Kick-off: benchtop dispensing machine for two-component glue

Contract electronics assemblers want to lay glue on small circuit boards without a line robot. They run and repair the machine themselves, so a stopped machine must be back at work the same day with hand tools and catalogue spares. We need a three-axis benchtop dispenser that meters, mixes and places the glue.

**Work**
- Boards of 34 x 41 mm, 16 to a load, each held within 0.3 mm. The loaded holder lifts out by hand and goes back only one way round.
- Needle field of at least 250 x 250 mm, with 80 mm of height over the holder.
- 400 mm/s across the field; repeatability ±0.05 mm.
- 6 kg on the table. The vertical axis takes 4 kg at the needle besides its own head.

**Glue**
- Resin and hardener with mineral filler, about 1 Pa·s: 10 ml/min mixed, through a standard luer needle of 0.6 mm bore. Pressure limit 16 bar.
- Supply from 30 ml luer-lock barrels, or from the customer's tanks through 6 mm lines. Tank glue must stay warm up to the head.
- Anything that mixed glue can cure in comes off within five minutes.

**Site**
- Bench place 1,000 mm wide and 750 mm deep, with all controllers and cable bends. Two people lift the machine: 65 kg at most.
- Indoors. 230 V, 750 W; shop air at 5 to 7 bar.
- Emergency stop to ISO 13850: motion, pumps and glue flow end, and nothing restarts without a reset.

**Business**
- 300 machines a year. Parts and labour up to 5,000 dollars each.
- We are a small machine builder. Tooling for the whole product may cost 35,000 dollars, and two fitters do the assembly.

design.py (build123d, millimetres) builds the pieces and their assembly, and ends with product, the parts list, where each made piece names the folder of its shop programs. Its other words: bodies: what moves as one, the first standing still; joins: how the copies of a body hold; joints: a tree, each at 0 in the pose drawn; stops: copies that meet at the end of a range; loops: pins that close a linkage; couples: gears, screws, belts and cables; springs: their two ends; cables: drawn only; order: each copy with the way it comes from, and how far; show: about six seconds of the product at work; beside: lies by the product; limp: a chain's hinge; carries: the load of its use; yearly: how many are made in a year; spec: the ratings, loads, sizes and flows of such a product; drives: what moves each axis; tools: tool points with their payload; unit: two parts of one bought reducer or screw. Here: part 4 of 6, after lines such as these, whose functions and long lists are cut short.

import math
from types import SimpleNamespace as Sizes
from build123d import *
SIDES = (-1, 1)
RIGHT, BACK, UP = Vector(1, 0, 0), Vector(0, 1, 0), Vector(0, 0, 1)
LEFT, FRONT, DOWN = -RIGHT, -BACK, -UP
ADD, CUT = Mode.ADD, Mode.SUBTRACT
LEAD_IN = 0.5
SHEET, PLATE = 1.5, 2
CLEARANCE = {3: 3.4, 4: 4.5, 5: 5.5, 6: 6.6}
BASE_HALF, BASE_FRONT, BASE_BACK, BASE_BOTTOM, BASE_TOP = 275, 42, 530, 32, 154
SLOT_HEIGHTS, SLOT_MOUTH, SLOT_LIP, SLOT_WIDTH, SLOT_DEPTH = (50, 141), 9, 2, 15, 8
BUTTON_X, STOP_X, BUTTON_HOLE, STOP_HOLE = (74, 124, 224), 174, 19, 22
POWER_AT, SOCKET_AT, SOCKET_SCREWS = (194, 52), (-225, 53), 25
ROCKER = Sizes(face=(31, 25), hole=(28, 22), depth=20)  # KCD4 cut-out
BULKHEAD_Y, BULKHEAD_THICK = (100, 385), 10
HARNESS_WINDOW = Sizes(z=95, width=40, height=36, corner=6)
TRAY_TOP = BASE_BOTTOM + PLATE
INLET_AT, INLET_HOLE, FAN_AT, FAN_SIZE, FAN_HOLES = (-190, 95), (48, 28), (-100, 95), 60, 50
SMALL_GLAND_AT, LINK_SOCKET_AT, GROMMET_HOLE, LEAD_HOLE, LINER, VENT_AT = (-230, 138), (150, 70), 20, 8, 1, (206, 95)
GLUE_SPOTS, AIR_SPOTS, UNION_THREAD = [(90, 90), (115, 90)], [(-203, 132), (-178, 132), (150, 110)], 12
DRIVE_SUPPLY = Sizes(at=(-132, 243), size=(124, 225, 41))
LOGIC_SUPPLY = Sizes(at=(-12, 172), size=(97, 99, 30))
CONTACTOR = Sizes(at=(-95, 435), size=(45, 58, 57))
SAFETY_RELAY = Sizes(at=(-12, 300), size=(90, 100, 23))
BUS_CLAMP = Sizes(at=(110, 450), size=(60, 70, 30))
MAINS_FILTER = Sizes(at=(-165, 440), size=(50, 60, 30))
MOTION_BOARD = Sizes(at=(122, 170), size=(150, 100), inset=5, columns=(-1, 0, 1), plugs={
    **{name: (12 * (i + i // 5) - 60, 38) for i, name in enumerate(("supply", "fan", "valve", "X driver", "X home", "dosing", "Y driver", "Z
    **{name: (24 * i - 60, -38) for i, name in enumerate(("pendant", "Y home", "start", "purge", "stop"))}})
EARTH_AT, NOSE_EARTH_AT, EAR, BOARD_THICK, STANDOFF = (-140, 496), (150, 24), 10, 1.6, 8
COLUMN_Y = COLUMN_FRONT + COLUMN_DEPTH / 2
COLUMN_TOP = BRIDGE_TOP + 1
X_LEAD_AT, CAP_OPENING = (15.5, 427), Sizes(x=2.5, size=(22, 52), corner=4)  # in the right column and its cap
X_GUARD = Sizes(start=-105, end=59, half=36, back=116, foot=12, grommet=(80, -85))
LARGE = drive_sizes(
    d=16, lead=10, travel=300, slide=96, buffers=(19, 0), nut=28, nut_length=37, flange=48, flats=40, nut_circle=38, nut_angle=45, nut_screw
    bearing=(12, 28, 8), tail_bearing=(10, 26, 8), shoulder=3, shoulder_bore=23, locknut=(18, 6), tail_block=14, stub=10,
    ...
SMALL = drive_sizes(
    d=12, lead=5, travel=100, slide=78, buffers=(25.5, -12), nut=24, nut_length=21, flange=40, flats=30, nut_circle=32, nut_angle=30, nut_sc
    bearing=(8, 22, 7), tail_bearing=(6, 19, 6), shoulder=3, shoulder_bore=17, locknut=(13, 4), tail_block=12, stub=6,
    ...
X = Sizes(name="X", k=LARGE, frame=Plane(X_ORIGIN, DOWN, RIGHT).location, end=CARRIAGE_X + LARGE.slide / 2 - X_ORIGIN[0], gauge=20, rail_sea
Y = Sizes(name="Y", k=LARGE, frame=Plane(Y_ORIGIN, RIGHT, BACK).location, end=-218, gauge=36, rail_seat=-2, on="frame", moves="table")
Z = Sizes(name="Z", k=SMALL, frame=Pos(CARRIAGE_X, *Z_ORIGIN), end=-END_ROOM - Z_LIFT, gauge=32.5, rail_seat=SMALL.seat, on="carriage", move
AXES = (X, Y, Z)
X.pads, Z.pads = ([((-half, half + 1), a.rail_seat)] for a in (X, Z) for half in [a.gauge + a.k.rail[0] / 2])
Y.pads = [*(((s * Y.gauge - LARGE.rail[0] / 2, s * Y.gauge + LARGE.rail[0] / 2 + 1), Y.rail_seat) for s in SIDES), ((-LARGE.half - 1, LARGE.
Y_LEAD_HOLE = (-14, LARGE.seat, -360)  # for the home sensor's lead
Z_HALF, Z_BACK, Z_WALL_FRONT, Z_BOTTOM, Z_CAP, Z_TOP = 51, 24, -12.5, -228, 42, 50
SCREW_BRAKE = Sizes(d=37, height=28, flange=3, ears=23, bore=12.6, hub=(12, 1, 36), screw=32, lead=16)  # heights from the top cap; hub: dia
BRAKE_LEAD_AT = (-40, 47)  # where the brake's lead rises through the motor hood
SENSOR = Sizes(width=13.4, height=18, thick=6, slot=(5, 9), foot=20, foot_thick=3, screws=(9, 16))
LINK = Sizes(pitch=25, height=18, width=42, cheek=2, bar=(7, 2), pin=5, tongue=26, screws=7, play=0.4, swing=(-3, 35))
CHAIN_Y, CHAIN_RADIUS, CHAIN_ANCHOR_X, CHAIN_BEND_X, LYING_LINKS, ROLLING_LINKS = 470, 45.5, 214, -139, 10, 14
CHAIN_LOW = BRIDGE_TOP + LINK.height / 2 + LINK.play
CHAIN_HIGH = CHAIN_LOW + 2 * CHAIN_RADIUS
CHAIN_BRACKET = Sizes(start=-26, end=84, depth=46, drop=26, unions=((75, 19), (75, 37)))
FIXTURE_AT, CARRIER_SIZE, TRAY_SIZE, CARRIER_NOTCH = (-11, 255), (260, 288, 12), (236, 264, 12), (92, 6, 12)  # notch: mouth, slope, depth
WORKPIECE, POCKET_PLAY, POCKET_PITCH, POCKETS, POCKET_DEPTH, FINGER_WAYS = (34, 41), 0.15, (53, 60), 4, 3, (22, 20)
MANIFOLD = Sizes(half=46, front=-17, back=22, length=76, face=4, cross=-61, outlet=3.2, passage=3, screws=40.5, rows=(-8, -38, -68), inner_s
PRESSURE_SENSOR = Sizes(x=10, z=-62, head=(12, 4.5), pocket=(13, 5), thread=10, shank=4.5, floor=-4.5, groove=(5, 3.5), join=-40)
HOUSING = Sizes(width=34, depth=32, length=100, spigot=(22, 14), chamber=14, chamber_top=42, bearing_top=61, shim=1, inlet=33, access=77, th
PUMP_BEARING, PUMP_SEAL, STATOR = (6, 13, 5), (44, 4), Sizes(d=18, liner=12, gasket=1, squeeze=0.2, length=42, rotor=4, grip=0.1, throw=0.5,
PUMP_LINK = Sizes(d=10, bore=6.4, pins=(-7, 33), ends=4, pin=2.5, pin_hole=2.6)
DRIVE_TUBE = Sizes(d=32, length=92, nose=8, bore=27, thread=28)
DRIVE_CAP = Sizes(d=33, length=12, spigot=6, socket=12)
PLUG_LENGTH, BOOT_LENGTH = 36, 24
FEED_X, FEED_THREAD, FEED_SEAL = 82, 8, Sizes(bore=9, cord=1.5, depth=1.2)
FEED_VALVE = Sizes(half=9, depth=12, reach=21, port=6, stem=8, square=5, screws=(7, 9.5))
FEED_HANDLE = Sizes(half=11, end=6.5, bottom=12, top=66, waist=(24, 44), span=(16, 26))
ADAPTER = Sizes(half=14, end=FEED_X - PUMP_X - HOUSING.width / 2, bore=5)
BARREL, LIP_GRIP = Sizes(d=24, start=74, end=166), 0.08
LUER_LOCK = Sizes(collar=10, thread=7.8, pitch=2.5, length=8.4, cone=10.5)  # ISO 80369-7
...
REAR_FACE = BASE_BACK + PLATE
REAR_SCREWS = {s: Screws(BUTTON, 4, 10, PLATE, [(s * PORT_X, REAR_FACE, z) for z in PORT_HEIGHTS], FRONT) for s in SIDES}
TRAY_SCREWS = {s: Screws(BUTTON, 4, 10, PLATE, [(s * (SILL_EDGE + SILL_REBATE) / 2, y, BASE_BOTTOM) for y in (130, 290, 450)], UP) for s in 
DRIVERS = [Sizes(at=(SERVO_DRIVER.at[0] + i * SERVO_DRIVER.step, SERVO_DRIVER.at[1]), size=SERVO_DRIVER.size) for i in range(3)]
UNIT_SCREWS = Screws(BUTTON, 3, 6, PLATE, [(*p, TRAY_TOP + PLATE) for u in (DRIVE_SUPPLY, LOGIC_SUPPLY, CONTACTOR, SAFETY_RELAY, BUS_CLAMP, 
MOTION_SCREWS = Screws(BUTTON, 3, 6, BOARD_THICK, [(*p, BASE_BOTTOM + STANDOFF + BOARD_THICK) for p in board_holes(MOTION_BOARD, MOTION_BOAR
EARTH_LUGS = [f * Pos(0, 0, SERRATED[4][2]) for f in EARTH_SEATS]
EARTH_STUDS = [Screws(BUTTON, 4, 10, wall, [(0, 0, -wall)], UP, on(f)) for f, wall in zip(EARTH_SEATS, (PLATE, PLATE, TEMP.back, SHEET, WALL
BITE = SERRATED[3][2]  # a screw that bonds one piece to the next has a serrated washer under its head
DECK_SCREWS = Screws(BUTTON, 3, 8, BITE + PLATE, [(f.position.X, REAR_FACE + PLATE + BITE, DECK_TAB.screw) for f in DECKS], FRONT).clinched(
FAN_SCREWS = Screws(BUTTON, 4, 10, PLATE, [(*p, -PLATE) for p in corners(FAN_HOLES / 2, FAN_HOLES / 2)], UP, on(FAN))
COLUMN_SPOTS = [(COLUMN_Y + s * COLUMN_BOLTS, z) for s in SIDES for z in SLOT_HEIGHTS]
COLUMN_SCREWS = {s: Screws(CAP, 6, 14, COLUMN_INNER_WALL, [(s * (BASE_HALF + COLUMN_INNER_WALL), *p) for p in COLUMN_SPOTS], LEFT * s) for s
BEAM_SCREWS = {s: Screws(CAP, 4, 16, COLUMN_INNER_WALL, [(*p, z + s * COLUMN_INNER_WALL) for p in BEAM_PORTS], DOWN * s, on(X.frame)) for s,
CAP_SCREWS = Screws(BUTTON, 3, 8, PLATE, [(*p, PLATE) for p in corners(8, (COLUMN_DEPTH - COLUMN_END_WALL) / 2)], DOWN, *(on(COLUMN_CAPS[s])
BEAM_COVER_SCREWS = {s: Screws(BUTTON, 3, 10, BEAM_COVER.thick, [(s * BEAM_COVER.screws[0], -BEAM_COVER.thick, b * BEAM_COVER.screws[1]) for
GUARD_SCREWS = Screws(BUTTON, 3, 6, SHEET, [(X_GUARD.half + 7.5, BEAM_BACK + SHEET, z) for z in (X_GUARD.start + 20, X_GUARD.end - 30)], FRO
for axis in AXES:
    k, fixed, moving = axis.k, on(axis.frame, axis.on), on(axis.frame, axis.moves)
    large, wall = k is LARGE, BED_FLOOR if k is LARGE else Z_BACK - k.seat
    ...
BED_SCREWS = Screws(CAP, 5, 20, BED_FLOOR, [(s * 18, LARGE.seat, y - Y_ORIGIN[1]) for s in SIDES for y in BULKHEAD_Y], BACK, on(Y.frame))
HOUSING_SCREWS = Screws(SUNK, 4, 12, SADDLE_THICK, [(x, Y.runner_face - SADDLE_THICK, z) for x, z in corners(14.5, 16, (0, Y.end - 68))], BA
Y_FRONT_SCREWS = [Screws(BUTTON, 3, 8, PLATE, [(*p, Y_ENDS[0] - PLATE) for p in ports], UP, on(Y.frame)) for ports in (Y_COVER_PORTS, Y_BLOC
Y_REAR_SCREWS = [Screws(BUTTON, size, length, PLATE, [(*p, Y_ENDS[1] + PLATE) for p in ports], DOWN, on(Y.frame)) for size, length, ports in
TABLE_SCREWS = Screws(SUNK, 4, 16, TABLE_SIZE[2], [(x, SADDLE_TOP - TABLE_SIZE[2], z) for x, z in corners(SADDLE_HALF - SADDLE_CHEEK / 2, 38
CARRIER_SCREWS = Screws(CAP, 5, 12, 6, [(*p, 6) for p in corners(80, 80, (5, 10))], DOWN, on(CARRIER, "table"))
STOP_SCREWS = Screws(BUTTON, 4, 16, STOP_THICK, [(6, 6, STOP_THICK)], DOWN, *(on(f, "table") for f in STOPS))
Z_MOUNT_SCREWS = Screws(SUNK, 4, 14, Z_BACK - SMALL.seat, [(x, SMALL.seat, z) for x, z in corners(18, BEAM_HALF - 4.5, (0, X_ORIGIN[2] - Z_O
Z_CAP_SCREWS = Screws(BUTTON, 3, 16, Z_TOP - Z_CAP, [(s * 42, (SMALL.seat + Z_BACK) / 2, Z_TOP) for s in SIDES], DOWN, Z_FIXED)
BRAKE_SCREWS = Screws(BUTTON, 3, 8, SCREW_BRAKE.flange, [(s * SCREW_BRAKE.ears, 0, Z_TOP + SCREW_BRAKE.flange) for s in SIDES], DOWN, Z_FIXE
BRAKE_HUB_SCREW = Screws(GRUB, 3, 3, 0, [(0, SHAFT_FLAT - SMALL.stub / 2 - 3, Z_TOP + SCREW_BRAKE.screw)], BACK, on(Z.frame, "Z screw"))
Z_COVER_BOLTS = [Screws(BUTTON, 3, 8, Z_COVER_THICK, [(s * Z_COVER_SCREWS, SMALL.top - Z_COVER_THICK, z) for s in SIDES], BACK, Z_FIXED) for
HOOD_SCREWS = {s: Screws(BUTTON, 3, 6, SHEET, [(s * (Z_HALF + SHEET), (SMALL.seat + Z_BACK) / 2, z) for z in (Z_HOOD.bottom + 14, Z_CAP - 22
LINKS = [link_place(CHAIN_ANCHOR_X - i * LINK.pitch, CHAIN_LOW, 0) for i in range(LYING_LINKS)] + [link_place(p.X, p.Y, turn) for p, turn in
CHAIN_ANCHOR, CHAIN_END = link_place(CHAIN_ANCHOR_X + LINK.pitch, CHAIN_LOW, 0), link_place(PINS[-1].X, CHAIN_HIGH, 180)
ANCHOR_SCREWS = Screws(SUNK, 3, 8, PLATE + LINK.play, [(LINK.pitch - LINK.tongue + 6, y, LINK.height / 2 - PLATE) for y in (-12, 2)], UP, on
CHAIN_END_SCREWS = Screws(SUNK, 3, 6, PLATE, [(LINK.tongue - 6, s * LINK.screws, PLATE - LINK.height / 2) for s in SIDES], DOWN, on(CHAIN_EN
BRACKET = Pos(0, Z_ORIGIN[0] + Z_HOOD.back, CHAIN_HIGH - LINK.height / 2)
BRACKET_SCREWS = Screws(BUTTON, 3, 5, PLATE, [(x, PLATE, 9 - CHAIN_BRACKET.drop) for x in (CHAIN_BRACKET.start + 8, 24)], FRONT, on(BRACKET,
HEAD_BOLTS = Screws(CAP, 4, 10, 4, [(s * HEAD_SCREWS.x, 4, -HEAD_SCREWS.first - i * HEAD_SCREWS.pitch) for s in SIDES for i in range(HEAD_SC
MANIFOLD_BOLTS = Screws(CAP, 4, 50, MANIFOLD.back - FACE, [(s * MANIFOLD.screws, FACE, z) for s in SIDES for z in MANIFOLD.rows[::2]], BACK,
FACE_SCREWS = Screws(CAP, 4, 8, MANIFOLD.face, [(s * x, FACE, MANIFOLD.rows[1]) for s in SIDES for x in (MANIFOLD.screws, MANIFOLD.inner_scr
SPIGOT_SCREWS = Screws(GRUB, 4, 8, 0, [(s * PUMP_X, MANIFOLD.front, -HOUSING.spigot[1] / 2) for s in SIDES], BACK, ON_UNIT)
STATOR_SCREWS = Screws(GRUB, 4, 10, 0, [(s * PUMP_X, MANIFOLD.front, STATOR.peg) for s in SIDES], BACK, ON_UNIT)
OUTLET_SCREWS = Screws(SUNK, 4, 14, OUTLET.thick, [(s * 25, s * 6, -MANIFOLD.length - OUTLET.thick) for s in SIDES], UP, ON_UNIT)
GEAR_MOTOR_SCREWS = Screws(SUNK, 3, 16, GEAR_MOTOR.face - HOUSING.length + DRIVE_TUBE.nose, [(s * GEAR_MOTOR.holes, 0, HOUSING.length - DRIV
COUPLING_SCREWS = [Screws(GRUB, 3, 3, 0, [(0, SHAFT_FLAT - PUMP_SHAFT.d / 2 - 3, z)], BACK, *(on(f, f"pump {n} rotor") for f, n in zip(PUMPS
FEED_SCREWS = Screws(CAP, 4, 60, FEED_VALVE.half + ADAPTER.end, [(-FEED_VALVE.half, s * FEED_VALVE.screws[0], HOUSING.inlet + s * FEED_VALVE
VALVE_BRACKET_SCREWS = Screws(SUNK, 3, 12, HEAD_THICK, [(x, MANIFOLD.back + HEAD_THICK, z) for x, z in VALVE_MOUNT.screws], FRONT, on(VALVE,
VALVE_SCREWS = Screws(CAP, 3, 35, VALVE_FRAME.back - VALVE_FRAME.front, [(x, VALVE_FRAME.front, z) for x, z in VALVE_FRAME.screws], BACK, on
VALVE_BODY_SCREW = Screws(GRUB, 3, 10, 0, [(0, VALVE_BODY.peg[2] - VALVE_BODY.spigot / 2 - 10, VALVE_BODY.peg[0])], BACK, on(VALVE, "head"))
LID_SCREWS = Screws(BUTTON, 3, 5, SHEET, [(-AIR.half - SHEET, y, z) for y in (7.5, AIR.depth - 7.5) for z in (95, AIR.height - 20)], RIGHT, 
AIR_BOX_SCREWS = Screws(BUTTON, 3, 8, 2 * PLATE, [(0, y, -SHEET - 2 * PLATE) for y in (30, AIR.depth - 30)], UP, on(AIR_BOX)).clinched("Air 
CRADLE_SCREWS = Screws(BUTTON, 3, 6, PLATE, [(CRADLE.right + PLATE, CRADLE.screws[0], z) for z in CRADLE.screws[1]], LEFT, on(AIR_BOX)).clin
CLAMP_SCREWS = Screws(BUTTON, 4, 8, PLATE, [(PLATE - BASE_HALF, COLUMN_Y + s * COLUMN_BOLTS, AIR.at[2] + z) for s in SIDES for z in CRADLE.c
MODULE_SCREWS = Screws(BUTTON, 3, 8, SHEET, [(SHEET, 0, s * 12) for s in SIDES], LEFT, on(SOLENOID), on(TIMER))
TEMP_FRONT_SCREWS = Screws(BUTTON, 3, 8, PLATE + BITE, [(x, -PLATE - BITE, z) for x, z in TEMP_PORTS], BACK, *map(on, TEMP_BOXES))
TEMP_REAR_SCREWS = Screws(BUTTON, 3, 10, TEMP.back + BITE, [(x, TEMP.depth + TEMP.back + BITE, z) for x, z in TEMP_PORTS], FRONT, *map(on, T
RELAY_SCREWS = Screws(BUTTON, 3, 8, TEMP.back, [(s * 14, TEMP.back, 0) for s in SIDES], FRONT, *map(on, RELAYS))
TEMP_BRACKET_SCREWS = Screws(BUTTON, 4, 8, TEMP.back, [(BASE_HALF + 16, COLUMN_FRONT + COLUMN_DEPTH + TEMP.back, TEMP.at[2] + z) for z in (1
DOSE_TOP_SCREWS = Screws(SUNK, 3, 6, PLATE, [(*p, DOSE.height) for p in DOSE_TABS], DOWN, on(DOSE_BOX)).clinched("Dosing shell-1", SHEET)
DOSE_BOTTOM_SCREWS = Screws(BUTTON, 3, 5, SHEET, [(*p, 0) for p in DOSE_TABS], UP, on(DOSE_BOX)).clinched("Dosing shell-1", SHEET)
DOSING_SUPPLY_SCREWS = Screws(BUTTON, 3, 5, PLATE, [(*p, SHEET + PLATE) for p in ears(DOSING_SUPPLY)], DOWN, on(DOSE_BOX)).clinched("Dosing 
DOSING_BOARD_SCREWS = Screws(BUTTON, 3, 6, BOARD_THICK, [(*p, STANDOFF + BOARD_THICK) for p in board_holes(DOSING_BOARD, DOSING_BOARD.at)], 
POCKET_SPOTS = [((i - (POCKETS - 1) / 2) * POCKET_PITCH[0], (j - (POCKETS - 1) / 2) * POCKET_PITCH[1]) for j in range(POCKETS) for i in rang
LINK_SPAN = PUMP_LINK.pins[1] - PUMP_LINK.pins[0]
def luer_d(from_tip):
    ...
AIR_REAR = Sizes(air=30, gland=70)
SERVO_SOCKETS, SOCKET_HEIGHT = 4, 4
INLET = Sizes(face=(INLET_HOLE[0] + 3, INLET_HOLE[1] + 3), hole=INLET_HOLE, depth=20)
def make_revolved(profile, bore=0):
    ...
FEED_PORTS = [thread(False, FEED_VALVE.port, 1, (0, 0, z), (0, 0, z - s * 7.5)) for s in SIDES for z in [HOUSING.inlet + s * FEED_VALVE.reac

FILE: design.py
def make_feed_valve(open_way):
    """A three-way ball valve: its L-port opens the pump to the barrel above or to the hose below, never one to the other."""
    v, z = FEED_VALVE, HOUSING.inlet
    with BuildPart() as p:
        block((-v.half, v.half), (-v.depth, v.depth), (z - v.reach, z + v.reach))
        for t, way in zip(FEED_PORTS, (UP, DOWN)):
            hole([t["from"]], way, v.port, 7.5, "flat")
            hole([t["from"]], way, MANIFOLD.passage, v.reach + (MANIFOLD.passage if way == open_way else -v.stem) / 2, "flat")
        hole([(v.half, 0, z)], LEFT, MANIFOLD.passage, v.half - 1, "flat")
        pin((0, -v.depth, z), FRONT, v.stem, FEED_HANDLE.span[0] - v.depth)
        block((-v.square / 2, v.square / 2), (-FEED_HANDLE.span[0] - v.square, -FEED_HANDLE.span[0]), (z - v.square / 2, z + v.square / 2))
        hole(FEED_SCREWS.seats, RIGHT, CLEARANCE[4], 2 * v.half)
    return p.part


def make_feed_handle():
    """It points at the port that is open, here the barrel's."""
    h = FEED_HANDLE
    with BuildPart() as p:
        with BuildSketch(across("y", -h.span[0])):
            outline(mirrored([(h.end, h.bottom, 2), (h.half, h.waist[0], 10), (h.half, h.waist[1], 10), (h.end, h.top, 2)]))
        extrude(amount=h.span[1] - h.span[0])
        chamfer(p.faces().sort_by(Axis.Y)[0].edges(), 1)
        window("y", (-h.span[0] - FEED_VALVE.square, -h.span[0]), [(0, HOUSING.inlet)], (FEED_VALVE.square, FEED_VALVE.square))
    return p.part


def make_pressure_sensor():
    """It seals under its head, which has two holes for a pin spanner."""
    s, (d, height) = PRESSURE_SENSOR, PRESSURE_SENSOR.head
    with BuildPart() as p:
        turned([(0, -s.shank), (s.thread, -s.shank), (s.thread, 0), (d, 0), (d, height), (0, height)])
        hole([(0, a * d / 3, height) for a in SIDES], DOWN, 2, 2, "flat")
    return p.part


def make_cable_tie(d, span=0):
    """Round one line of that diameter, or two that lie so far apart."""
    with BuildPart() as p:
        with BuildSketch(across("z", -1.25)):
            for size, mode in ((d + 2.2, ADD), (d + 0.2, CUT)):
                SlotCenterToCenter(span, size, mode=mode) if span else Circle(size / 2, mode=mode)
        extrude(amount=2.5)
        block((-2, 2), (d / 2 + 0.5, d / 2 + 4), (-2, 2))
    return p.part


def make_plug_knob(size, shank, d, height):
    return make_revolved([(size, -shank), (size, 0), (d, 0), (d, height - 1), (d - 2, height)])


LUER_ADAPTER_LENGTH = BARREL.start - LEAD_IN - HOUSING.inlet - FEED_VALVE.reach


def make_luer_adapter():
    """M6 to a female luer lock."""
    top, lock = LUER_ADAPTER_LENGTH, LUER_LOCK
    with BuildPart() as p:
        turned([(0, -6), (FEED_VALVE.port, -6), (FEED_VALVE.port, 0), (lock.thread, 0), (lock.thread, top), (0, top)])
        hexagon(lock.collar, (0, top - lock.length - 2))
        hole([(0, 0, top)], DOWN, 4, lock.cone, "flat")
        hole([(0, 0, top)], DOWN, 2.5, top + 6)
    return p.part


def make_pump_socket():
    """M12, eight poles, keyed."""
    with BuildPart() as p:
        turned([(0, -9), (DRIVE_CAP.socket, -9), (DRIVE_CAP.socket, 10), (0, 10)])
        hexagon(17, (0, 3))
    return p.part


def make_pump_plug():
    d = DRIVE_CAP.socket
    with BuildPart() as p:
        turned([(d, 3), (17, 3), (17, 13), (14.5, 13), (14.5, 15), (16, 15), (16, 23), (14.5, 23), (14.5, 25), (16, 25), (16, PLUG_LENGTH - 3), (13, PLUG_LENGTH), (9, PLUG_LENGTH), (9, PLUG_LENGTH + 6), (0, PLUG_LENGTH + 6), (0, 11), (d, 11)])
    return p.part


def make_plug_boot():
    with BuildPart() as p:
        turned([(8.8, PLUG_LENGTH), (13, PLUG_LENGTH), (12, PLUG_LENGTH + 8), (8, PLUG_LENGTH + BOOT_LENGTH), (5.5, PLUG_LENGTH + BOOT_LENGTH), (5.5, PLUG_LENGTH + 6), (8.8, PLUG_LENGTH + 6)])
    return p.part


def make_tip_hub():
    """A female luer, which the nozzle nut draws onto the valve body's cone."""
    lip, top, tip = NOZZLE_NUT.bottom + NOZZLE_NUT.lip, VALVE_BODY.bottom - 0.5, VALVE_BODY.bottom - LUER.length
    return make_revolved([(2, TIP_LENGTH), (5.4, tip - 1), (6.7, NOZZLE_NUT.bottom - 2), (6.7, lip), (7.8, lip), (7.8, top), (luer_d(top - tip), top), (luer_d(-0.5), tip - 0.5)], 0.9)


def make_earth_lug():
    with BuildPart() as p:
        with BuildSketch():
            Circle(4.5)
            patch((-14, 0), (-2, 2))
            Circle(2.15, mode=CUT)
        extrude(amount=1)
        block((-14, -8), (-2, 2), (0, 4))
    return p.part


def make_tee():
    """A push-in Y; its stem points to -z."""
    with BuildPart() as p:
        pin((0, 0, -18), UP, 10, 14)
        block((-10, 10), (-4, 4), (-6, 0))
        for s in SIDES:
            pin((s * 6, 0, -4), UP, 11, 14)
    return p.part


def make_workpiece():
    with BuildPart() as p:
        with BuildSketch():
            RectangleRounded(*WORKPIECE, 3)
        extrude(amount=BOARD_THICK)
        with BuildSketch(across("z", BOARD_THICK)), GridLocations(14, 16, 2, 2):
            Rectangle(7, 8)
        extrude(amount=1.4)
    return p.part


# Places of the smaller parts

def lifted(frames, z):
    return [f * Pos(0, 0, z) for f in frames]


def front(frame, x, z, y=0):
    return frame * facing((x, y, z), FRONT)


def rear(frame, x, z, y):
    return frame * facing((x, y, z), BACK)


def on_axes(k, *places):
    """Those places on each axis of that size; a place is a point in the axis's frame, or a function of the axis that gives several."""
    return [a.frame * (p if isinstance(p, Location) else Pos(p)) for a in AXES if a.k is k for place in places for p in (place(a) if callable(place) else [place])]


def rail_places(axis):
    return [(s * axis.gauge, axis.rail_seat, axis.k.rail_start) for s in SIDES]


def nut_place(axis):
    return [(0, 0, axis.end)]


def pair_places(axis):
    return [(0, 0, axis.k.shoulder + i * axis.k.bearing[2]) for i in range(2)]


def tail_place(axis):
    return [(0, 0, -axis.k.thread - 1 - axis.k.tail_bearing[2])]


def tail_buffer_places(axis):
    return [(*s, -axis.k.thread) for s in axis.k.buffer_spots]


def head_buffer_places(axis):
    return [facing((*s, 0), DOWN) for s in axis.k.buffer_spots]


def washer_places(axis):
    return [(*p, axis.k.block_length + axis.k.plate) for p in axis.k.plate_holes]


def motor_place(axis):
    return [(0, axis.k.centres, axis.k.block_length)]


def rotor_place(axis):
    return [Pos(p) * Rot(0, 0, 180) for p in motor_place(axis)]


def motor_pulley_place(axis):
    return [Pos(0, axis.k.centres, axis.k.pulley_start) * Rot(0, 0, 180)]


def on_tray(unit):
    return Pos(*unit.at, TRAY_TOP)


PANEL_NUT = 3
BUTTONS = [facing(SLOPE_MIDDLE + RIGHT * x, SLOPE_NORMAL) for x in BUTTON_X]
STOP_BUTTON = facing(SLOPE_MIDDLE + RIGHT * STOP_X, SLOPE_NORMAL)
POWER = front(ORIGIN, *POWER_AT)
TEMP_ROCKERS, CONTROLLERS = ([front(f, 0, z, -PLATE) for f in TEMP_BOXES] for z in (TEMP.rocker, TEMP.controller))
AIR_ROCKERS = [front(AIR_BOX, 0, z) for z in AIR.rockers]
GAUGE = front(AIR_BOX, 0, AIR.gauge)
REGULATORS = [front(AIR_BOX, 0, AIR.regulator), front(DOSE_BOX, *DOSE.regulator)]
DIALS = [front(AIR_BOX, 0, AIR.dial), AIR_BOX * facing((AIR.half, *AIR.knob), RIGHT)]
AIR_UNIONS = [*(front(AIR_BOX, s * AIR.outlets[0], AIR.outlets[1]) for s in SIDES), rear(AIR_BOX, 0, AIR_REAR.air, AIR.depth), *(rear(DOSE_BOX, *s, DOSE.depth) for s in DOSE_REAR.air), *(rear(ORIGIN, *s, REAR_FACE) for s in AIR_SPOTS)]
BOX_UNIONS, REAR_UNIONS = AIR_UNIONS[:-len(AIR_SPOTS)], AIR_UNIONS[-len(AIR_SPOTS):]
GLUE_UNIONS = [rear(ORIGIN, *s, REAR_FACE) for s in GLUE_SPOTS]
INLETS = [rear(ORIGIN, *INLET_AT, REAR_FACE), rear(DOSE_BOX, *DOSE_REAR.inlet, DOSE.depth)]
GLANDS, FUSES = ([rear(f, 0, z, TEMP.depth + TEMP.back) for f in TEMP_BOXES] for z in (TEMP_REAR.gland, TEMP_REAR.fuse))
LINK_SOCKETS = [rear(ORIGIN, *LINK_SOCKET_AT, REAR_FACE), rear(DOSE_BOX, *DOSE_REAR.link, DOSE.depth)]
SMALL_GLANDS = [rear(ORIGIN, *SMALL_GLAND_AT, REAR_FACE), rear(AIR_BOX, 0, AIR_REAR.gland, AIR.depth)]
GLAND_NUTS, SMALL_GLAND_NUTS = ([f * Pos(0, 0, -wall - PANEL_NUT) for f, wall in zip(*pair)] for pair in ((GLANDS + LINK_SOCKETS, (TEMP.back, TEMP.back, PLATE, SHEET)), (SMALL_GLANDS, (PLATE, SHEET))))
BONDS = [*TEMP_FRONT_SCREWS.washer_places(BITE), *TEMP_REAR_SCREWS.washer_places(BITE), *DECK_SCREWS.washer_places(BITE)]
GUARD_GROMMET, COLUMN_GROMMET = X.frame * facing((-X_GUARD.half, *X_GUARD.grommet), LEFT), facing((BASE_HALF, COLUMN_Y + X_LEAD_AT[0], X_LEAD_AT[1]), LEFT)
DOSE_BUTTONS = [front(DOSE_BOX, DOSE.buttons[0], z) for z in DOSE.buttons[1]]
DOSE_SCREEN, DOSE_READOUT = front(DOSE_BOX, *DOSE.screen), front(DOSE_BOX, *DOSE.readout)
MOTION, DOSING = Pos(*MOTION_BOARD.at, BASE_BOTTOM + STANDOFF), DOSE_BOX * Pos(*DOSING_BOARD.at, STANDOFF)
STANDOFFS = [f * Pos(*s, -STANDOFF) for f, board in ((MOTION, MOTION_BOARD), (DOSING, DOSING_BOARD)) for s in board_holes(board)]
SLOT_NUTS = [facing((s * (BASE_HALF - SLOT_LIP), *p), LEFT * s) for s in SIDES for p in COLUMN_SPOTS]
WORKPIECES = [TRAY * Pos(*s, TRAY_SIZE[2] - POCKET_DEPTH) for s in POCKET_SPOTS[-POCKETS:-1]]
CAPS = lifted(PUMPS, HOUSING.length + DRIVE_TUBE.length)
PUMP_SOCKETS = lifted(CAPS, DRIVE_CAP.length)
PUMP_BEARINGS = [f * Pos(0, 0, HOUSING.bearing_top - i * PUMP_BEARING[2]) for f in PUMPS for i in (2, 1)]
PUMP_LINKS = [f * Pos(STATOR.throw, 0, PUMP_LINK.pins[0]) * Rot(0, -math.degrees(math.asin(STATOR.throw / LINK_SPAN)), 0) for f in PUMPS]
LINK_PINS = [f * facing((0, -PUMP_LINK.d / 2, z), BACK) for f in PUMP_LINKS for z in (0, LINK_SPAN)]
FEED_HANDLES = [PUMP_UNIT * Pos(s * FEED_X, 0, 0) for s in SIDES]
FEED_VALVES = [FEED_HANDLES[0], FEED_HANDLES[1] * Pos(0, 0, 2 * HOUSING.inlet) * Rot(0, 180, 0)]
FEED_SEALS = [f * facing((x, 0, HOUSING.inlet), RIGHT) for f in FEEDS for x in (FEED_VALVE.half + FEED_SEAL.depth / 2, ADAPTER.end - FEED_SEAL.depth / 2)]
PRESSURE_SENSORS = [front(PUMP_UNIT, s * PRESSURE_SENSOR.x, PRESSURE_SENSOR.z, MANIFOLD.front + PRESSURE_SENSOR.pocket[1]) for s in SIDES]
PACKING_TOP = VALVE_BODY.packing[1] + VALVE_BODY.packing[2]
HOSE_ELBOW = Sizes(size=6, shank=6, d=11, length=14, arm=10, reach=30)
AIR_ELBOW = Sizes(size=5, shank=4, d=9, length=11, arm=9.5, reach=22)
HOSE_UNION = Sizes(size=4, shank=7.5, d=16, length=20, bore=4, side=CHAIN_HIGH - 3.3 - BRACKET.position.Z)
HOSE_ELBOWS = [Plane(spot(f, 0, 0, HOUSING.inlet - FEED_VALVE.reach), FRONT, heading(f, DOWN)).location for f in FEEDS]
AIR_ELBOWS = [front(VALVE, 0, z, VALVE_FRAME.front) * Rot(0, 0, 90 + lean) for z, lean in zip(VALVE_FRAME.ports, (45, 25))]
HOSE_UNIONS = [BRACKET * Pos(*s, 0) for s in CHAIN_BRACKET.unions]
TEE = Pos(TEE_AT) * Rot(0, -12, 0)
MODULE_THREADS, RELAY_THREADS = MODULE_SCREWS.thread_list(8), RELAY_SCREWS.thread_list(8)
MODULE_SIZE, RELAY_SIZE = ((-18, 0), (-30, 30), (-18, 18)), ((-19, 19), (-16, 0), (-14, 14))


def make_hose_union():
    """An elbow with a fixing stud: the thin hose enters from -x, the heated one leaves upward"""
    u = HOSE_UNION
    with BuildPart() as p:
        turned([(0, -u.shank), (u.size, -u.shank), (u.size, 0), (u.d, 0), (u.d, u.length), (u.bore, u.length), (u.bore, 3), (0, 3)])
        hole([(-u.d / 2, 0, u.side)], RIGHT, u.bore, u.d / 2)
    return p.part


# Order of assembly

def copies(name, count=1, first=1):
    return [f"{name}-{first + i}" for i in range(count)]


def of(axis, name, count=1):
    """The copies that an axis has of a piece."""
    return copies(f"Z {name}", count) if axis is Z else copies(name.capitalize(), count, 1 + count * (axis is Y))


def one(axis, name):
    return of(axis, name)[0]


def group(name, steps, way=None, travel=60):
    return [{"group": name, "steps": steps}, put(f"@{name}", way, travel)]


def steps_of(*patterns):
    return [p.step(i) for p in patterns for i in range(len(p.mounts))]


def each(pattern_by_side):
    return steps_of(*pattern_by_side.values())


def along_z(names, frame, travel=60):
    """Put in along the z of its frame: from +z, or with a negative travel from -z."""
    return put(names, heading(frame, UP) * math.copysign(1, travel), abs(travel))


def rings(axis, kind, count=1):
    return list(zip(of(axis, f"{kind} inner ring", count), of(axis, f"{kind} outer ring", count)))


def buffers(axis):
    """The pair on the tail block, and the pair on the bearing block."""
    if axis is Z:
        return copies("Buffer", 2, 9), copies("Z top buffer", 2)
    return of(axis, "buffer", 4)[:2], of(axis, "buffer", 4)[2:]


def axis_steps(axis, bed, slide):
    """The master rail is pushed against its shoulder and the other set from it; blocks and nut are tightened with the slide at each end, the motor plate with the belt taut."""
    n, out, up, name = AXES.index(axis) + 1, heading(axis.frame, FRONT), heading(axis.frame, UP), axis.name
    pulleys, (tail, head) = [one(axis, "screw pulley"), one(axis, "motor pulley")], buffers(axis)
    return [
        put(bed), put(of(axis, "rail", 2), out, 80), axis.rail_screws.step(), put(of(axis, "runner", 4), -up, 2 * axis.k.travel + 60),
        put(f"Home sensor-{n}", out, 80), axis.sensor_screws.step(),
        *group(f"{name} slide", [*slide, along_z(f"Sensor flag-{n}", axis.frame * axis.flag, 30), axis.flag_screws.step()], *((-up, axis.k.travel) if axis is Y else (out, 90))), axis.runner_screws.step(),
        put([one(axis, "ball screw"), one(axis, "ball nut")], up, axis.k.thread + 90), axis.nut_screws.step(),
        put(rings(axis, "tail")[0], -up, 90), *group(f"{name} tail", [put(f"{name} tail block-1"), put(tail, up, 10)], -up, 90), axis.tail_screws.step(),
        *group(f"{name} thrust block", [put(one(axis, "bearing block")), put(head, -up, 25)], up, 100), axis.head_screws.step(),
        *(put(pair, up, 90) for pair in rings(axis, "thrust", 2)), put(one(axis, "spacer"), up, 90), put(one(axis, "lock nut"), up, 90),
        put(one(axis, "bearing cap"), up, 90), axis.cap_screws.step(), put(one(axis, "screw key"), out, 60),
        *group(f"{name} motor", [put([one(axis, "servo"), one(axis, "servo rotor")]), put(one(axis, "motor key"), -out, 40), put(one(axis, "motor plate"), up, 40), axis.motor_screws.step()], up, 150),
        *group(f"{name} belt set", [put(pulleys), {**put(one(axis, "belt")), "in_place": "wound"}], up, 90), *steps_of(*axis.pulley_screws),
        put(of(axis, "washer", 4), up, 90), axis.plate_screws.step()]


def pump_steps(i):
    n, frame = i + 1, PUMPS[i]
    bearings = [(f"Pump inner ring-{2 * i + j}", f"Pump outer ring-{2 * i + j}") for j in (1, 2)]
    drive = [put(f"Drive tube-{n}"), along_z([f"Gear motor-{n}", f"Gear motor shaft-{n}"], frame, 120), GEAR_MOTOR_SCREWS.step(i), along_z(f"Coupling-{n}", frame, -30), COUPLING_SCREWS[1].step(i),
             along_z(f"Drive cap-{n}", frame, 20), along_z(f"Pump socket-{n}", frame, 20)]
    shaft = [put(f"Pump shaft-{n}"), *(along_z(pair, frame, 40) for pair in bearings), along_z(f"Seal spacer-{n}", frame, -30), along_z(f"Lip seal-{n}", frame, -30),
             along_z(f"Pump link-{n}", frame, -15), put(f"Link pin-{2 * n}", FRONT, 15), along_z([f"Rotor-{n}", f"Stator-{n}", f"Stator sleeve-{n}"], frame, -15), put(f"Link pin-{2 * n - 1}", FRONT, 15)]
    return [
        put(f"Pump housing-{n}"), along_z(f"Pump shim-{n}", frame, -80), *group(f"pump shaft {n}", shaft, heading(frame, DOWN), 110), along_z(f"Spigot seal-{n}", frame, -50),
        *group(f"pump drive {n}", drive, heading(frame, UP), 40), COUPLING_SCREWS[0].step(i),
        put(f"Port plug-{n}", heading(FEEDS[i], RIGHT), 10), put(f"Bleed screw-{n}", FRONT, 12)]


def feed_steps(i):
    n, out = i + 1, heading(FEEDS[i], LEFT)
    valve = [put([f"{'Right' if i else 'Left'} feed valve-1", f"Feed valve handle-{n}"]), along_z(f"Hose elbow-{n}", HOSE_ELBOWS[i], 10), along_z(f"Luer adapter-{n}", FEEDS[i], 15)]
    adapter = [put(f"Inlet adapter-{n}"), put(f"Feed seal-{2 * n - 1}", out, 5), put(f"Feed seal-{2 * n}", -out, 5)]
    return [*group(f"adapter {n}", adapter, out, 10), *group(f"feed valve {n}", valve, out, 10), FEED_SCREWS.step(i),
            along_z(f"Barrel-{n}", FEEDS[i], 15), along_z(f"Barrel piston-{n}", FEEDS[i], 60),
            {**along_z(f"Barrel cap-{n}", FEEDS[i], 15), "turn": {"at": FEEDS[i].position, "axis": heading(FEEDS[i], UP), "angle": 90}}, along_z(f"Pump plug-{n}", PUMPS[i], 12), along_z(f"Plug boot-{n}", PUMPS[i], 12)]


def through_panel(part, nut, frame):
    """A part that goes in from the face of its panel, with its nut from behind."""
    return [along_z(part, frame, 40), along_z(nut, frame, -40)]


def from_behind(part, nut, frame):
    return [along_z(part, frame, -20), along_z(nut, frame, 20)]


def air_union(i):
    return through_panel([f"Air union-{i + 1}", f"Air union collar-{i + 1}"], f"Union nut-{len(GLUE_UNIONS) + i + 1}", AIR_UNIONS[i])


def gland(i):
    return through_panel(f"Gland-{i + 1}", f"Gland nut-{i + 1}", GLANDS[i])


def link_socket(i):
    return [*through_panel(f"Link socket-{i + 1}", f"Gland nut-{len(GLANDS) + i + 1}", LINK_SOCKETS[i]), along_z(f"Link plug-{i + 1}", LINK_SOCKETS[i], 20)]


def small_gland(i):
    return through_panel(f"Small gland-{i + 1}", f"Small gland nut-{i + 1}", SMALL_GLANDS[i])


def earth(i, travel):
    return [EARTH_STUDS[i].step(), *(along_z(f"Earth {name}-{i + 1}", EARTH_LUGS[i], travel) for name in ("washer", "lug", "nut"))]


def with_nuts(host, screws, way, travel):
    """A sheet that gets its self-clinching nuts before it is fitted."""
    return group(f"{host} with nuts", [put(f"{host}-1"), screws.nut_step()], way, travel)


UNIT_UP = heading(PUMP_UNIT, UP)
VALVE_STEPS = [
    put("Valve frame-1"), put("Back-up ring-1", UP, 45), put("Needle seal-1", UP, 45), put("Rod guide-1", UP, 45),
    *group("fluid body", [put("Valve body-1"), *(put(c, UP, 20) for c in ("Resin seal-1", "Packing sleeve-1", "Back-up ring-2")), put("Mixer seal-1", UNIT_UP, 25)], DOWN, 15), VALVE_BODY_SCREW.step(),
    *group("needle", [put("Valve needle-1"), put("Valve piston-1", UP, 15), {**put("Piston seal-1"), "in_place": "opened"}], UP, 100),
    put("Valve spring-1", UP, 25), put("Cap washer-1", UP, 10), put("Valve cap-1", UP, 25), *(put([f"Air elbow-{n}", f"Air elbow bolt-{n}"], FRONT, 10) for n in (1, 2)),
    put(["Tip hub-1", "Cannula-1"], DOWN, 10), put("Nozzle nut-1", DOWN, 35)]
HEAD_STEPS = [
    put("Head plate-1"), *group("valve mount", [put("Valve bracket-1"), put(copies("Valve pin", 2), FRONT, 10)], FRONT, 10), VALVE_BRACKET_SCREWS.step(),
    *group("pump unit", [
        put("Manifold-1"), *(put(f"Manifold plug-{i + 1}", heading(PUMP_UNIT, RIGHT * s), 10) for i, s in enumerate(SIDES)), put("Outlet plate-1", -UNIT_UP, 10), OUTLET_SCREWS.step(),
        *(step for i, name in enumerate("AB") for step in group(f"pump {name}", pump_steps(i), UNIT_UP, 70)), SPIGOT_SCREWS.step(), STATOR_SCREWS.step(),
        put(copies("Pressure sensor", 2), FRONT, 15), put("Face plate-1", FRONT, 10), FACE_SCREWS.step(),
        put("Mixer-1", -UNIT_UP, 30), put("Mixer nut-1", -UNIT_UP, 125)], FRONT, 20), MANIFOLD_BOLTS.step(),
    *group("valve", VALVE_STEPS, -UNIT_UP, 160), VALVE_SCREWS.step()]
HEAD_TIES = [*copies("Hose tie", 2), "Tube tie-1"]
FEED_STEPS = [*feed_steps(0), *feed_steps(1), put("Air tee-1", UP, 40)]
NOSE_STEPS = [
    put("Nose-1"), *earth(4, 20), *(step for i, f in enumerate(BUTTONS) for step in through_panel(f"Push button-{i + 1}", f"Push button nut-{i + 1}", f)), *through_panel("Stop button-1", "Stop button nut-1", STOP_BUTTON),
    put(["Power switch-1", "Power switch key-1"], FRONT, 40), put("Pendant socket-1", BACK), SOCKET_BOLTS.step()]
REAR_STEPS = [
    put("Rear panel-1"), DECK_SCREWS.nut_step(), put("Mains inlet-1", BACK, 30), *link_socket(0), *small_gland(0), put("Fan-1", FRONT, 20), FAN_SCREWS.step(), *earth(1, 30), *air_union(5), *air_union(6), *air_union(7),
    *(step for i, f in enumerate(GLUE_UNIONS) for step in through_panel(f"Glue union-{i + 1}", f"Union nut-{i + 1}", f))]
TRAY_STEPS = [
    put("Floor tray-1"), UNIT_SCREWS.nut_step(), put(copies("Standoff", 6), DOWN, 15), put(["Drive supply-1", "Logic supply-1", "Contactor-1", "Safety relay-1", "Bus clamp-1", "Mains filter-1", *copies("Servo driver", 3)], UP, 20), UNIT_SCREWS.step(),
    put("Motion board-1", UP, 90), MOTION_SCREWS.step(), *earth(0, 90)]
AIR_STEPS = [
    put("Air case-1"), LID_SCREWS.nut_step(), *air_union(0), *air_union(1), *air_union(2), *from_behind("Regulator-1", "Regulator nut-1", REGULATORS[0]), put("Air knob-1", FRONT, 20), put("Gauge ring-1", BACK, 20),
    *(step for i, f in enumerate(DIALS) for step in (*from_behind(f"Potentiometer-{i + 1}", f"Potentiometer nut-{i + 1}", f), along_z(f"Dial knob-{i + 1}", f, 15))),
    put(["Gauge-1", "Gauge dial-1", "Gauge hand-1"], FRONT, 30), put(["Slim switch-1", "Green key-1"], FRONT, 25), put(["Slim switch-2", "Red key-1"], FRONT, 25), *small_gland(1), put(["Solenoid valve-1", "Shot timer-1"], LEFT, 70), *steps_of(MODULE_SCREWS),
    *with_nuts("Air lid", AIR_BOX_SCREWS, LEFT, 70), LID_SCREWS.step(), *with_nuts("Cradle", CRADLE_SCREWS, DOWN, 100), put("Cradle side-1", DOWN, 100), AIR_BOX_SCREWS.step(), put("Cradle clamp-1", RIGHT, 20), CRADLE_SCREWS.step()]

TEMP_STEPS = [
    put("Temperature bracket-1"), *gland(0), *gland(1), *(step for i, f in enumerate(FUSES) for step in through_panel(f"Heater fuse-{i + 1}", f"Heater fuse nut-{i + 1}", f)),
    put(copies("Heater relay", 2), FRONT, 70), *steps_of(RELAY_SCREWS), *earth(2, 70),
    *(step for i in range(2) for step in (
        put(f"Temperature box-{i + 1}", FRONT, 130), put(copies("Serrated washer", 4, 9 + 4 * i), BACK, 10), TEMP_REAR_SCREWS.step(i),
        put(f"Temperature front-{i + 1}", FRONT, 10), put(copies("Serrated washer", 4, 1 + 4 * i), FRONT, 10), TEMP_FRONT_SCREWS.step(i),
        put(f"Temperature controller-{i + 1}", FRONT, 90), put([f"Heater switch-{i + 1}", f"Heater switch key-{i + 1}"], FRONT, 30)))]
DOSE_STEPS = [
    put("Dosing chassis-1"), DOSING_SUPPLY_SCREWS.nut_step(), put(copies("Standoff", 4, 7), DOWN, 15), put(["Dosing board-1", "Dosing supply-1"], UP, 110), *steps_of(DOSING_BOARD_SCREWS, DOSING_SUPPLY_SCREWS),
    *earth(3, 110), put("Dosing inlet-1", BACK, 30), *link_socket(1), *air_union(3), *air_union(4),
    *group("dosing front", [
        put("Dosing shell-1"), DOSE_TOP_SCREWS.nut_step(), DOSE_BOTTOM_SCREWS.nut_step(), *earth(5, 20), put(["Screen-1", "Screen glass-1"], FRONT, 25), put(["Readout-1", "Readout glass-1"], FRONT, 30),
        *(step for i, f in enumerate(DOSE_BUTTONS) for step in through_panel(f"Dosing button-{i + 1}", f"Dosing button nut-{i + 1}", f)),
        *from_behind("Regulator-2", "Regulator nut-2", REGULATORS[1]), put("Dosing knob-1", FRONT, 20)], FRONT, 170),
    DOSE_BOTTOM_SCREWS.step(), put("Dosing top-1", UP, 10), DOSE_TOP_SCREWS.step(), put(copies("Rubber foot", 4), DOWN, 10)]
# The base is wired from above, on its feet; the decks go in last, and come out first for service
ORDER = [
    put(copies("Bulkhead", 2)), put("Left side-1", LEFT, 60), put("Right side-1", RIGHT, 60), *each(BULKHEAD_SCREWS),
    *group("electrics", TRAY_STEPS, DOWN, 100), *each(TRAY_SCREWS), put(copies("Foot", 4), DOWN, 15),
    *group("Y unit", axis_steps(Y, "Y bed-1", [put("Y nut housing-1"), put("Y saddle-1", UP, 10), HOUSING_SCREWS.step()]), UP, 140), BED_SCREWS.step(), put("Lead grommet-1", UP, 15),
    put("Y end plate-1", FRONT, 10), Y_FRONT_SCREWS[1].step(), put("Y cover-1", UP, 20), Y_FRONT_SCREWS[0].step(),
    put(copies("Nose block", 2), FRONT, 10), *steps_of(NOSE_BLOCK_BOLTS), *group("nose", NOSE_STEPS, FRONT, 70),
    put("Nose end plate-1", LEFT, 10), put("Nose end plate-2", RIGHT, 10), *each(NOSE_SCREWS), *each(END_PLATE_SCREWS),
    put(copies("Slot nut", len(SLOT_NUTS)), BACK, 140), *group("rear", REAR_STEPS, BACK, 40), *each(REAR_SCREWS), *steps_of(*Y_REAR_SCREWS),
    *group("bridge", [
        *axis_steps(X, "Beam-1", [put("X carriage-1")]), put("X motor guard-1", BACK, 80), GUARD_SCREWS.step(), put("Guard grommet-1", UP, 40),
        *(put(copies("Beam dowel", 2, 1 + 2 * i), RIGHT * s, 20) for i, s in enumerate(SIDES)),
        put("Left column-1", LEFT, 10), *group("right column", [put("Right column-1"), put("Column grommet-1", LEFT, 15)], RIGHT, 10), *each(BEAM_SCREWS), put("Beam cover-1", FRONT, 20), *each(BEAM_COVER_SCREWS),
        put(["Column cap-1", "Harness cap-1"], UP, 10), *steps_of(CAP_SCREWS), put("Cap liner-1", UP, 10)], UP, 180), *each(COLUMN_SCREWS),
    *({**put(copies("Column dowel", 2, 1 + 2 * i)), "path": [LEFT * s * 40, UP * 150, FRONT * 500]} for i, s in enumerate(SIDES)), put("Window liner-1", LEFT, 40),
    *group("table", [put("Table-1"), put(copies("Tray pin", 2), UP, 15)], UP, 20), TABLE_SCREWS.step(), put("Carrier-1", UP, 20), CARRIER_SCREWS.step(), put(copies("Corner stop", 4), UP, 20), *steps_of(STOP_SCREWS),
    put("Work tray-1", UP, 20), put([*copies("Violet workpiece", 2), "Green workpiece-1"], UP, 10),
    put("Chain anchor-1", UP, 20), ANCHOR_SCREWS.step(),
    *group("Z unit", [
        *axis_steps(Z, "Z body-1", [put("Z slide-1"), put(copies("Head dowel", 2), FRONT, 15)]), put("Z top cap-1", UP), Z_CAP_SCREWS.step(),
        put(["Screw brake-1", "Brake hub-1"], UP), BRAKE_SCREWS.step(), BRAKE_HUB_SCREW.step(), *with_nuts("Z motor hood", BRACKET_SCREWS, BACK, 80), *each(HOOD_SCREWS), put("Hood grommet-1", UP, 15),
        *with_nuts("Chain bracket", CHAIN_END_SCREWS, BACK, 10), BRACKET_SCREWS.step(), put(["Chain end-1", *copies("Hose union", 2)], UP, 100), CHAIN_END_SCREWS.step(), put(copies("Hose union nut", 2), DOWN, 10)], FRONT, 160), Z_MOUNT_SCREWS.step(),
    put("Z cover-1", FRONT, 20), *steps_of(*Z_COVER_BOLTS), *({**put(link), "in_place": "opened"} for link in copies("Chain link", len(LINKS))),
    *group("head", HEAD_STEPS, FRONT, 360), HEAD_BOLTS.step(), *FEED_STEPS,
    *group("air controller", AIR_STEPS, FRONT, 530), CLAMP_SCREWS.step(), *group("temperature controllers", TEMP_STEPS, BACK, 150), TEMP_BRACKET_SCREWS.step(),
    put(copies("Deck", 2), BACK, 500), put(copies("Serrated washer", 2, len(BONDS) - 1), BACK, 10), DECK_SCREWS.step(),
    *group("dosing controller", DOSE_STEPS, RIGHT, 60), *({**put(tie), "in_place": "tied"} for tie in (*HEAD_TIES, "Twin hose tie-1"))]


# Cables and hoses. A run is a list of stations: [body, point, direction].

BLACK, CLEAR, EARTH_WIRE = "black rubber", "#e9ebee plastic", "#7fb52a plastic"
BEND, LOW_LEVEL, HIGH_LEVEL, TOP_LEVEL = 3.6, 88, 117, 132  # radius in diameters; the heights at which wires cross the base


def square(d, *points, body="frame", frame=ORIGIN):
    """A run along straight lines, with its corners rounded."""
    points = [spot(frame, Vector(p)) for p in points]
    legs = [b - a for a, b in zip(points, points[1:])]
    ways = [leg.normalized() for leg in legs]
    backs = [0, *(BEND * d * math.tan(math.radians(a.get_angle(b)) / 2) for a, b in zip(ways, ways[1:])), 0]
    room = [min(1, leg.length / (a + b + 0.01)) for leg, a, b in zip(legs, backs, backs[1:])]
    run = [[body, points[0], ways[0]]]
    for i in range(1, len(legs)):
        back = backs[i] * min(room[i - 1:i + 1])
        run += [[body, points[i] - ways[i - 1] * back, ways[i - 1]], [body, points[i] + ways[i] * back, ways[i]]]
    run.append([body, points[-1], ways[-1]])
    return [a for a, b in zip(run, [None, *run]) if b is None or (a[1] - b[1]).length > 0.5]


def draped(body, before, points, after):
    """The stations of a free run through points, from one given station to another."""
    points = [before[1], *map(Vector, points), after[1]]
    return [[body, b, ((b - a).normalized() + (c - b).normalized()).normalized()] for a, b, c in zip(points, points[1:], points[2:])] + [after]


def station(body, frame, point, way):
    return [body, spot(frame, *point), heading(frame, way)]


def cable(d, run, finish=BLACK):
    return {"d": d, "finish": finish, "through": run}


def wire(d, *points, finish=BLACK, frame=ORIGIN):
    return cable(d, square(d, *points, frame=frame), finish)


def terminal(unit, number):
    """A terminal of a cased unit, counted from the middle of its row."""
    width, length, height = unit.size
    return Vector(unit.at[0] + number * min(10, width / 6), unit.at[1] + length / 2 - 6, height - 8 + (SHEET if unit is DOSING_SUPPLY else TRAY_TOP))


def plug(board, name):
    return Vector(*board.at, STANDOFF + BOARD_THICK + BASE_BOTTOM * (board is MOTION_BOARD)) + Vector(board.plugs[name])


def rising(point, z):
    return [point, Vector(point.X, point.Y, z)]


def falling(point, z):
    return rising(point, z)[::-1]


def lane(number, layer):
    """A place in the harness: x in the right column, y, and z in the window at its foot."""
    return BASE_HALF + 13.5 + 5.8 * layer, COLUMN_Y + 6.2 * (number - 2.5), HARNESS_WINDOW.z + 2 - 7 * layer


def climb(start, number, layer, top=COLUMN_TOP):
    """The corners from the start's last one through the harness window and up the column."""
    x, y, z = lane(number, layer)
    return [*start, (Vector(start[-1]).X, y, z), (x, y, z), (x, y, top)]


def link_body(i):
    return f"chain link {i - LYING_LINKS + 1}" if i >= LYING_LINKS else "frame"


def chain_run(number, layer):
    """Over the arch beside the column's top and through every link; layer 1 lies on the inside of the bend."""
    side, up = 5.5 * (number - 2.5), 3.3 * (1 - 2 * layer)
    run = [["frame", Vector(BASE_HALF - 16, COLUMN_Y + 11 + side, CHAIN_LOW + 19 + 7 * layer), Vector(-5, 2, 0).normalized()]]
    run += [station(link_body(i), f, (LINK.pitch / 2, side, up), RIGHT) for i, f in enumerate(LINKS) if i == 0 or i >= LYING_LINKS - 1]
    return run + [station("carriage", CHAIN_END, (LINK.pitch / 2, side, up), RIGHT)]


def harness(d, start, number, layer):
    return square(d, *climb(start, number, layer)) + chain_run(number, layer)


def from_driver(axis, number):
    return rising(terminal(DRIVERS[AXES.index(axis)], number), TOP_LEVEL - 3)


def from_board(name):
    point = plug(MOTION_BOARD, name)
    return [*rising(point, HIGH_LEVEL), (point.X, BULKHEAD_Y[1], HIGH_LEVEL)]


def servo_socket(axis, side):
    k = axis.k
    return spot(axis.frame, 0, k.centres + side * SERVO_SOCKETS, k.block_length - k.motor_length - SOCKET_HEIGHT)


def mains_wiring():
    inlet, rocker = spot(INLETS[0], 0, 0, -INLET.depth), spot(POWER, 0, 0, -ROCKER.depth)
    filtered, lug = terminal(MAINS_FILTER, 1), spot(EARTH_LUGS[0], -14, 0, 2.5)
    yield wire(5, inlet + RIGHT * 16, *falling(terminal(MAINS_FILTER, -1), inlet.Z))
    yield wire(3, inlet + LEFT * 12, (inlet.X - 12, lug.Y, inlet.Z), (inlet.X - 12, lug.Y, lug.Z), lug, finish=EARTH_WIRE)
    start, lug = inlet + Vector(-4, 0, -7), spot(EARTH_LUGS[1], -14, 0, 2.5)
    yield wire(3, start, start + FRONT * 24, (start.X, start.Y - 24, lug.Z), (start.X, lug.Y, lug.Z), lug, finish=EARTH_WIRE)
    start, lug = spot(EARTH_LUGS[0], -11, 0, 4), spot(EARTH_LUGS[4], -14, 0, 2.5)
    yield wire(3, *rising(start, LOW_LEVEL - 7), (-178, 460, LOW_LEVEL - 7), (-178, 68, LOW_LEVEL - 7), (90, 68, LOW_LEVEL - 7), (110, lug.Y, lug.Z), lug, finish=EARTH_WIRE)
    yield wire(5, *rising(filtered, LOW_LEVEL), (filtered.X, 76, LOW_LEVEL), (rocker.X + 7, 76, LOW_LEVEL), (rocker.X + 7, 58, rocker.Z), rocker + RIGHT * 7)
    yield wire(5, rocker + LEFT * 7, (rocker.X - 7, 50, rocker.Z), (150, 112, LOW_LEVEL - 6), *falling(terminal(LOGIC_SUPPLY, -2), LOW_LEVEL - 6))
    yield wire(5, *rising(terminal(LOGIC_SUPPLY, -3), HIGH_LEVEL), *falling(terminal(DRIVE_SUPPLY, -2), HIGH_LEVEL))


def drive_wiring():
    yield wire(8, *rising(terminal(DRIVE_SUPPLY, 2), HIGH_LEVEL - 6), *falling(terminal(CONTACTOR, -2), HIGH_LEVEL - 6))
    start, bus = terminal(CONTACTOR, 0), terminal(BUS_CLAMP, -2)
    yield wire(8, *rising(start, HIGH_LEVEL - 4), (-50, 400, LOW_LEVEL - 12), (45, 400, LOW_LEVEL - 12), (60, 440, LOW_LEVEL + 16), *falling(bus, LOW_LEVEL + 16))
    for i, driver in enumerate(DRIVERS):
        end = terminal(driver, -2)
        yield wire(6, *rising(terminal(BUS_CLAMP, i), HIGH_LEVEL), (end.X, BULKHEAD_Y[1] + 15, HIGH_LEVEL), *falling(end, HIGH_LEVEL))
        start, end, riser = terminal(SAFETY_RELAY, 4 - i), terminal(driver, 1), 50 - 4 * i
        yield wire(3, *rising(start, LOW_LEVEL - 8 + 4 * i), (riser, start.Y, LOW_LEVEL - 8 + 4 * i), (riser, start.Y, TOP_LEVEL - 8 + 4 * i), *falling(end, TOP_LEVEL - 8 + 4 * i))
    for axis, driver in zip(AXES, DRIVERS):
        yield wire(4, *rising(plug(MOTION_BOARD, f"{axis.name} driver"), TOP_LEVEL), *falling(terminal(driver, 2), TOP_LEVEL))
    for i, (d, side) in enumerate(((6, -1), (5, 1))):
        x, y, z = (servo_socket(a, side) for a in AXES)
        grommet = GUARD_GROMMET.position.X
        yield wire(d, *climb(from_driver(X, i - 1), i, 2, COLUMN_TOP + 42), (225, x.Y, CHAIN_LOW + 2), (grommet, x.Y, CHAIN_LOW + 2), (grommet, x.Y, x.Z), x)
        yield wire(d, *from_driver(Y, i - 1), (60 + 8 * i, 372, TOP_LEVEL - 3), (60 + 8 * i, 372, y.Z), (0, 372, y.Z), y)
        run = harness(d, from_driver(Z, i - 1), i, 1)
        end, outside = run[-1][1], 46 + 7 * i
        yield cable(d, run + square(d, end, (outside, end.Y, end.Z), (outside, z.Y - 4, end.Z - 10), (outside, z.Y, 520 - 6 * i), (z.X, z.Y, 520 - 6 * i), z, body="carriage")[1:])
    (x, y), low, high = BRAKE_LEAD_AT, SMALL.block_length - SMALL.motor_length - SOCKET_HEIGHT / 2, Z_TOP + SCREW_BRAKE.lead
    yield cable(3, square(3, (-5, y, low), (x, y, low), (x, y, high), (0, y, high), (0, SCREW_BRAKE.d / 2, high), body="carriage", frame=Z.frame))


def sensor_wiring():
    along = [spot(COLUMN_GROMMET, 0, 0, 9), *(spot(X.frame, 34, LARGE.seat - 1.7, z) for z in (20, X.sensor.position.Z + SENSOR.thick / 2))]
    yield wire(3, *climb(from_board("X home"), 5, 2, along[0].Z), *along)
    start, way_out = spot(Y.frame * Y.sensor, -5, -8, SENSOR.thick / 2), spot(Y.frame, *Y_LEAD_HOLE)
    yield wire(3, start, (way_out.X, way_out.Y, start.Z), (way_out.X, way_out.Y, LOW_LEVEL - 10), *falling(plug(MOTION_BOARD, "Y home"), LOW_LEVEL - 10))
    run, eye = harness(3, from_board("Z home"), 1.8, 1), Z.sensor * Pos(0, -6, SENSOR.thick / 2)
    inside = [spot(Z.frame, *p) for p in ((74, 40, -112), (40, 40, -112), (40, 40, 32), (17, 32, 32), (17, 8, 32), (eye.position.X + 5, 8, 32), (eye.position.X + 5, 8, eye.position.Z))]
    end = run[-1][1]
    yield cable(3, run + square(3, end, (inside[0].X, end.Y, end.Z), (inside[0].X, inside[0].Y, end.Z), *inside, body="carriage")[1:])
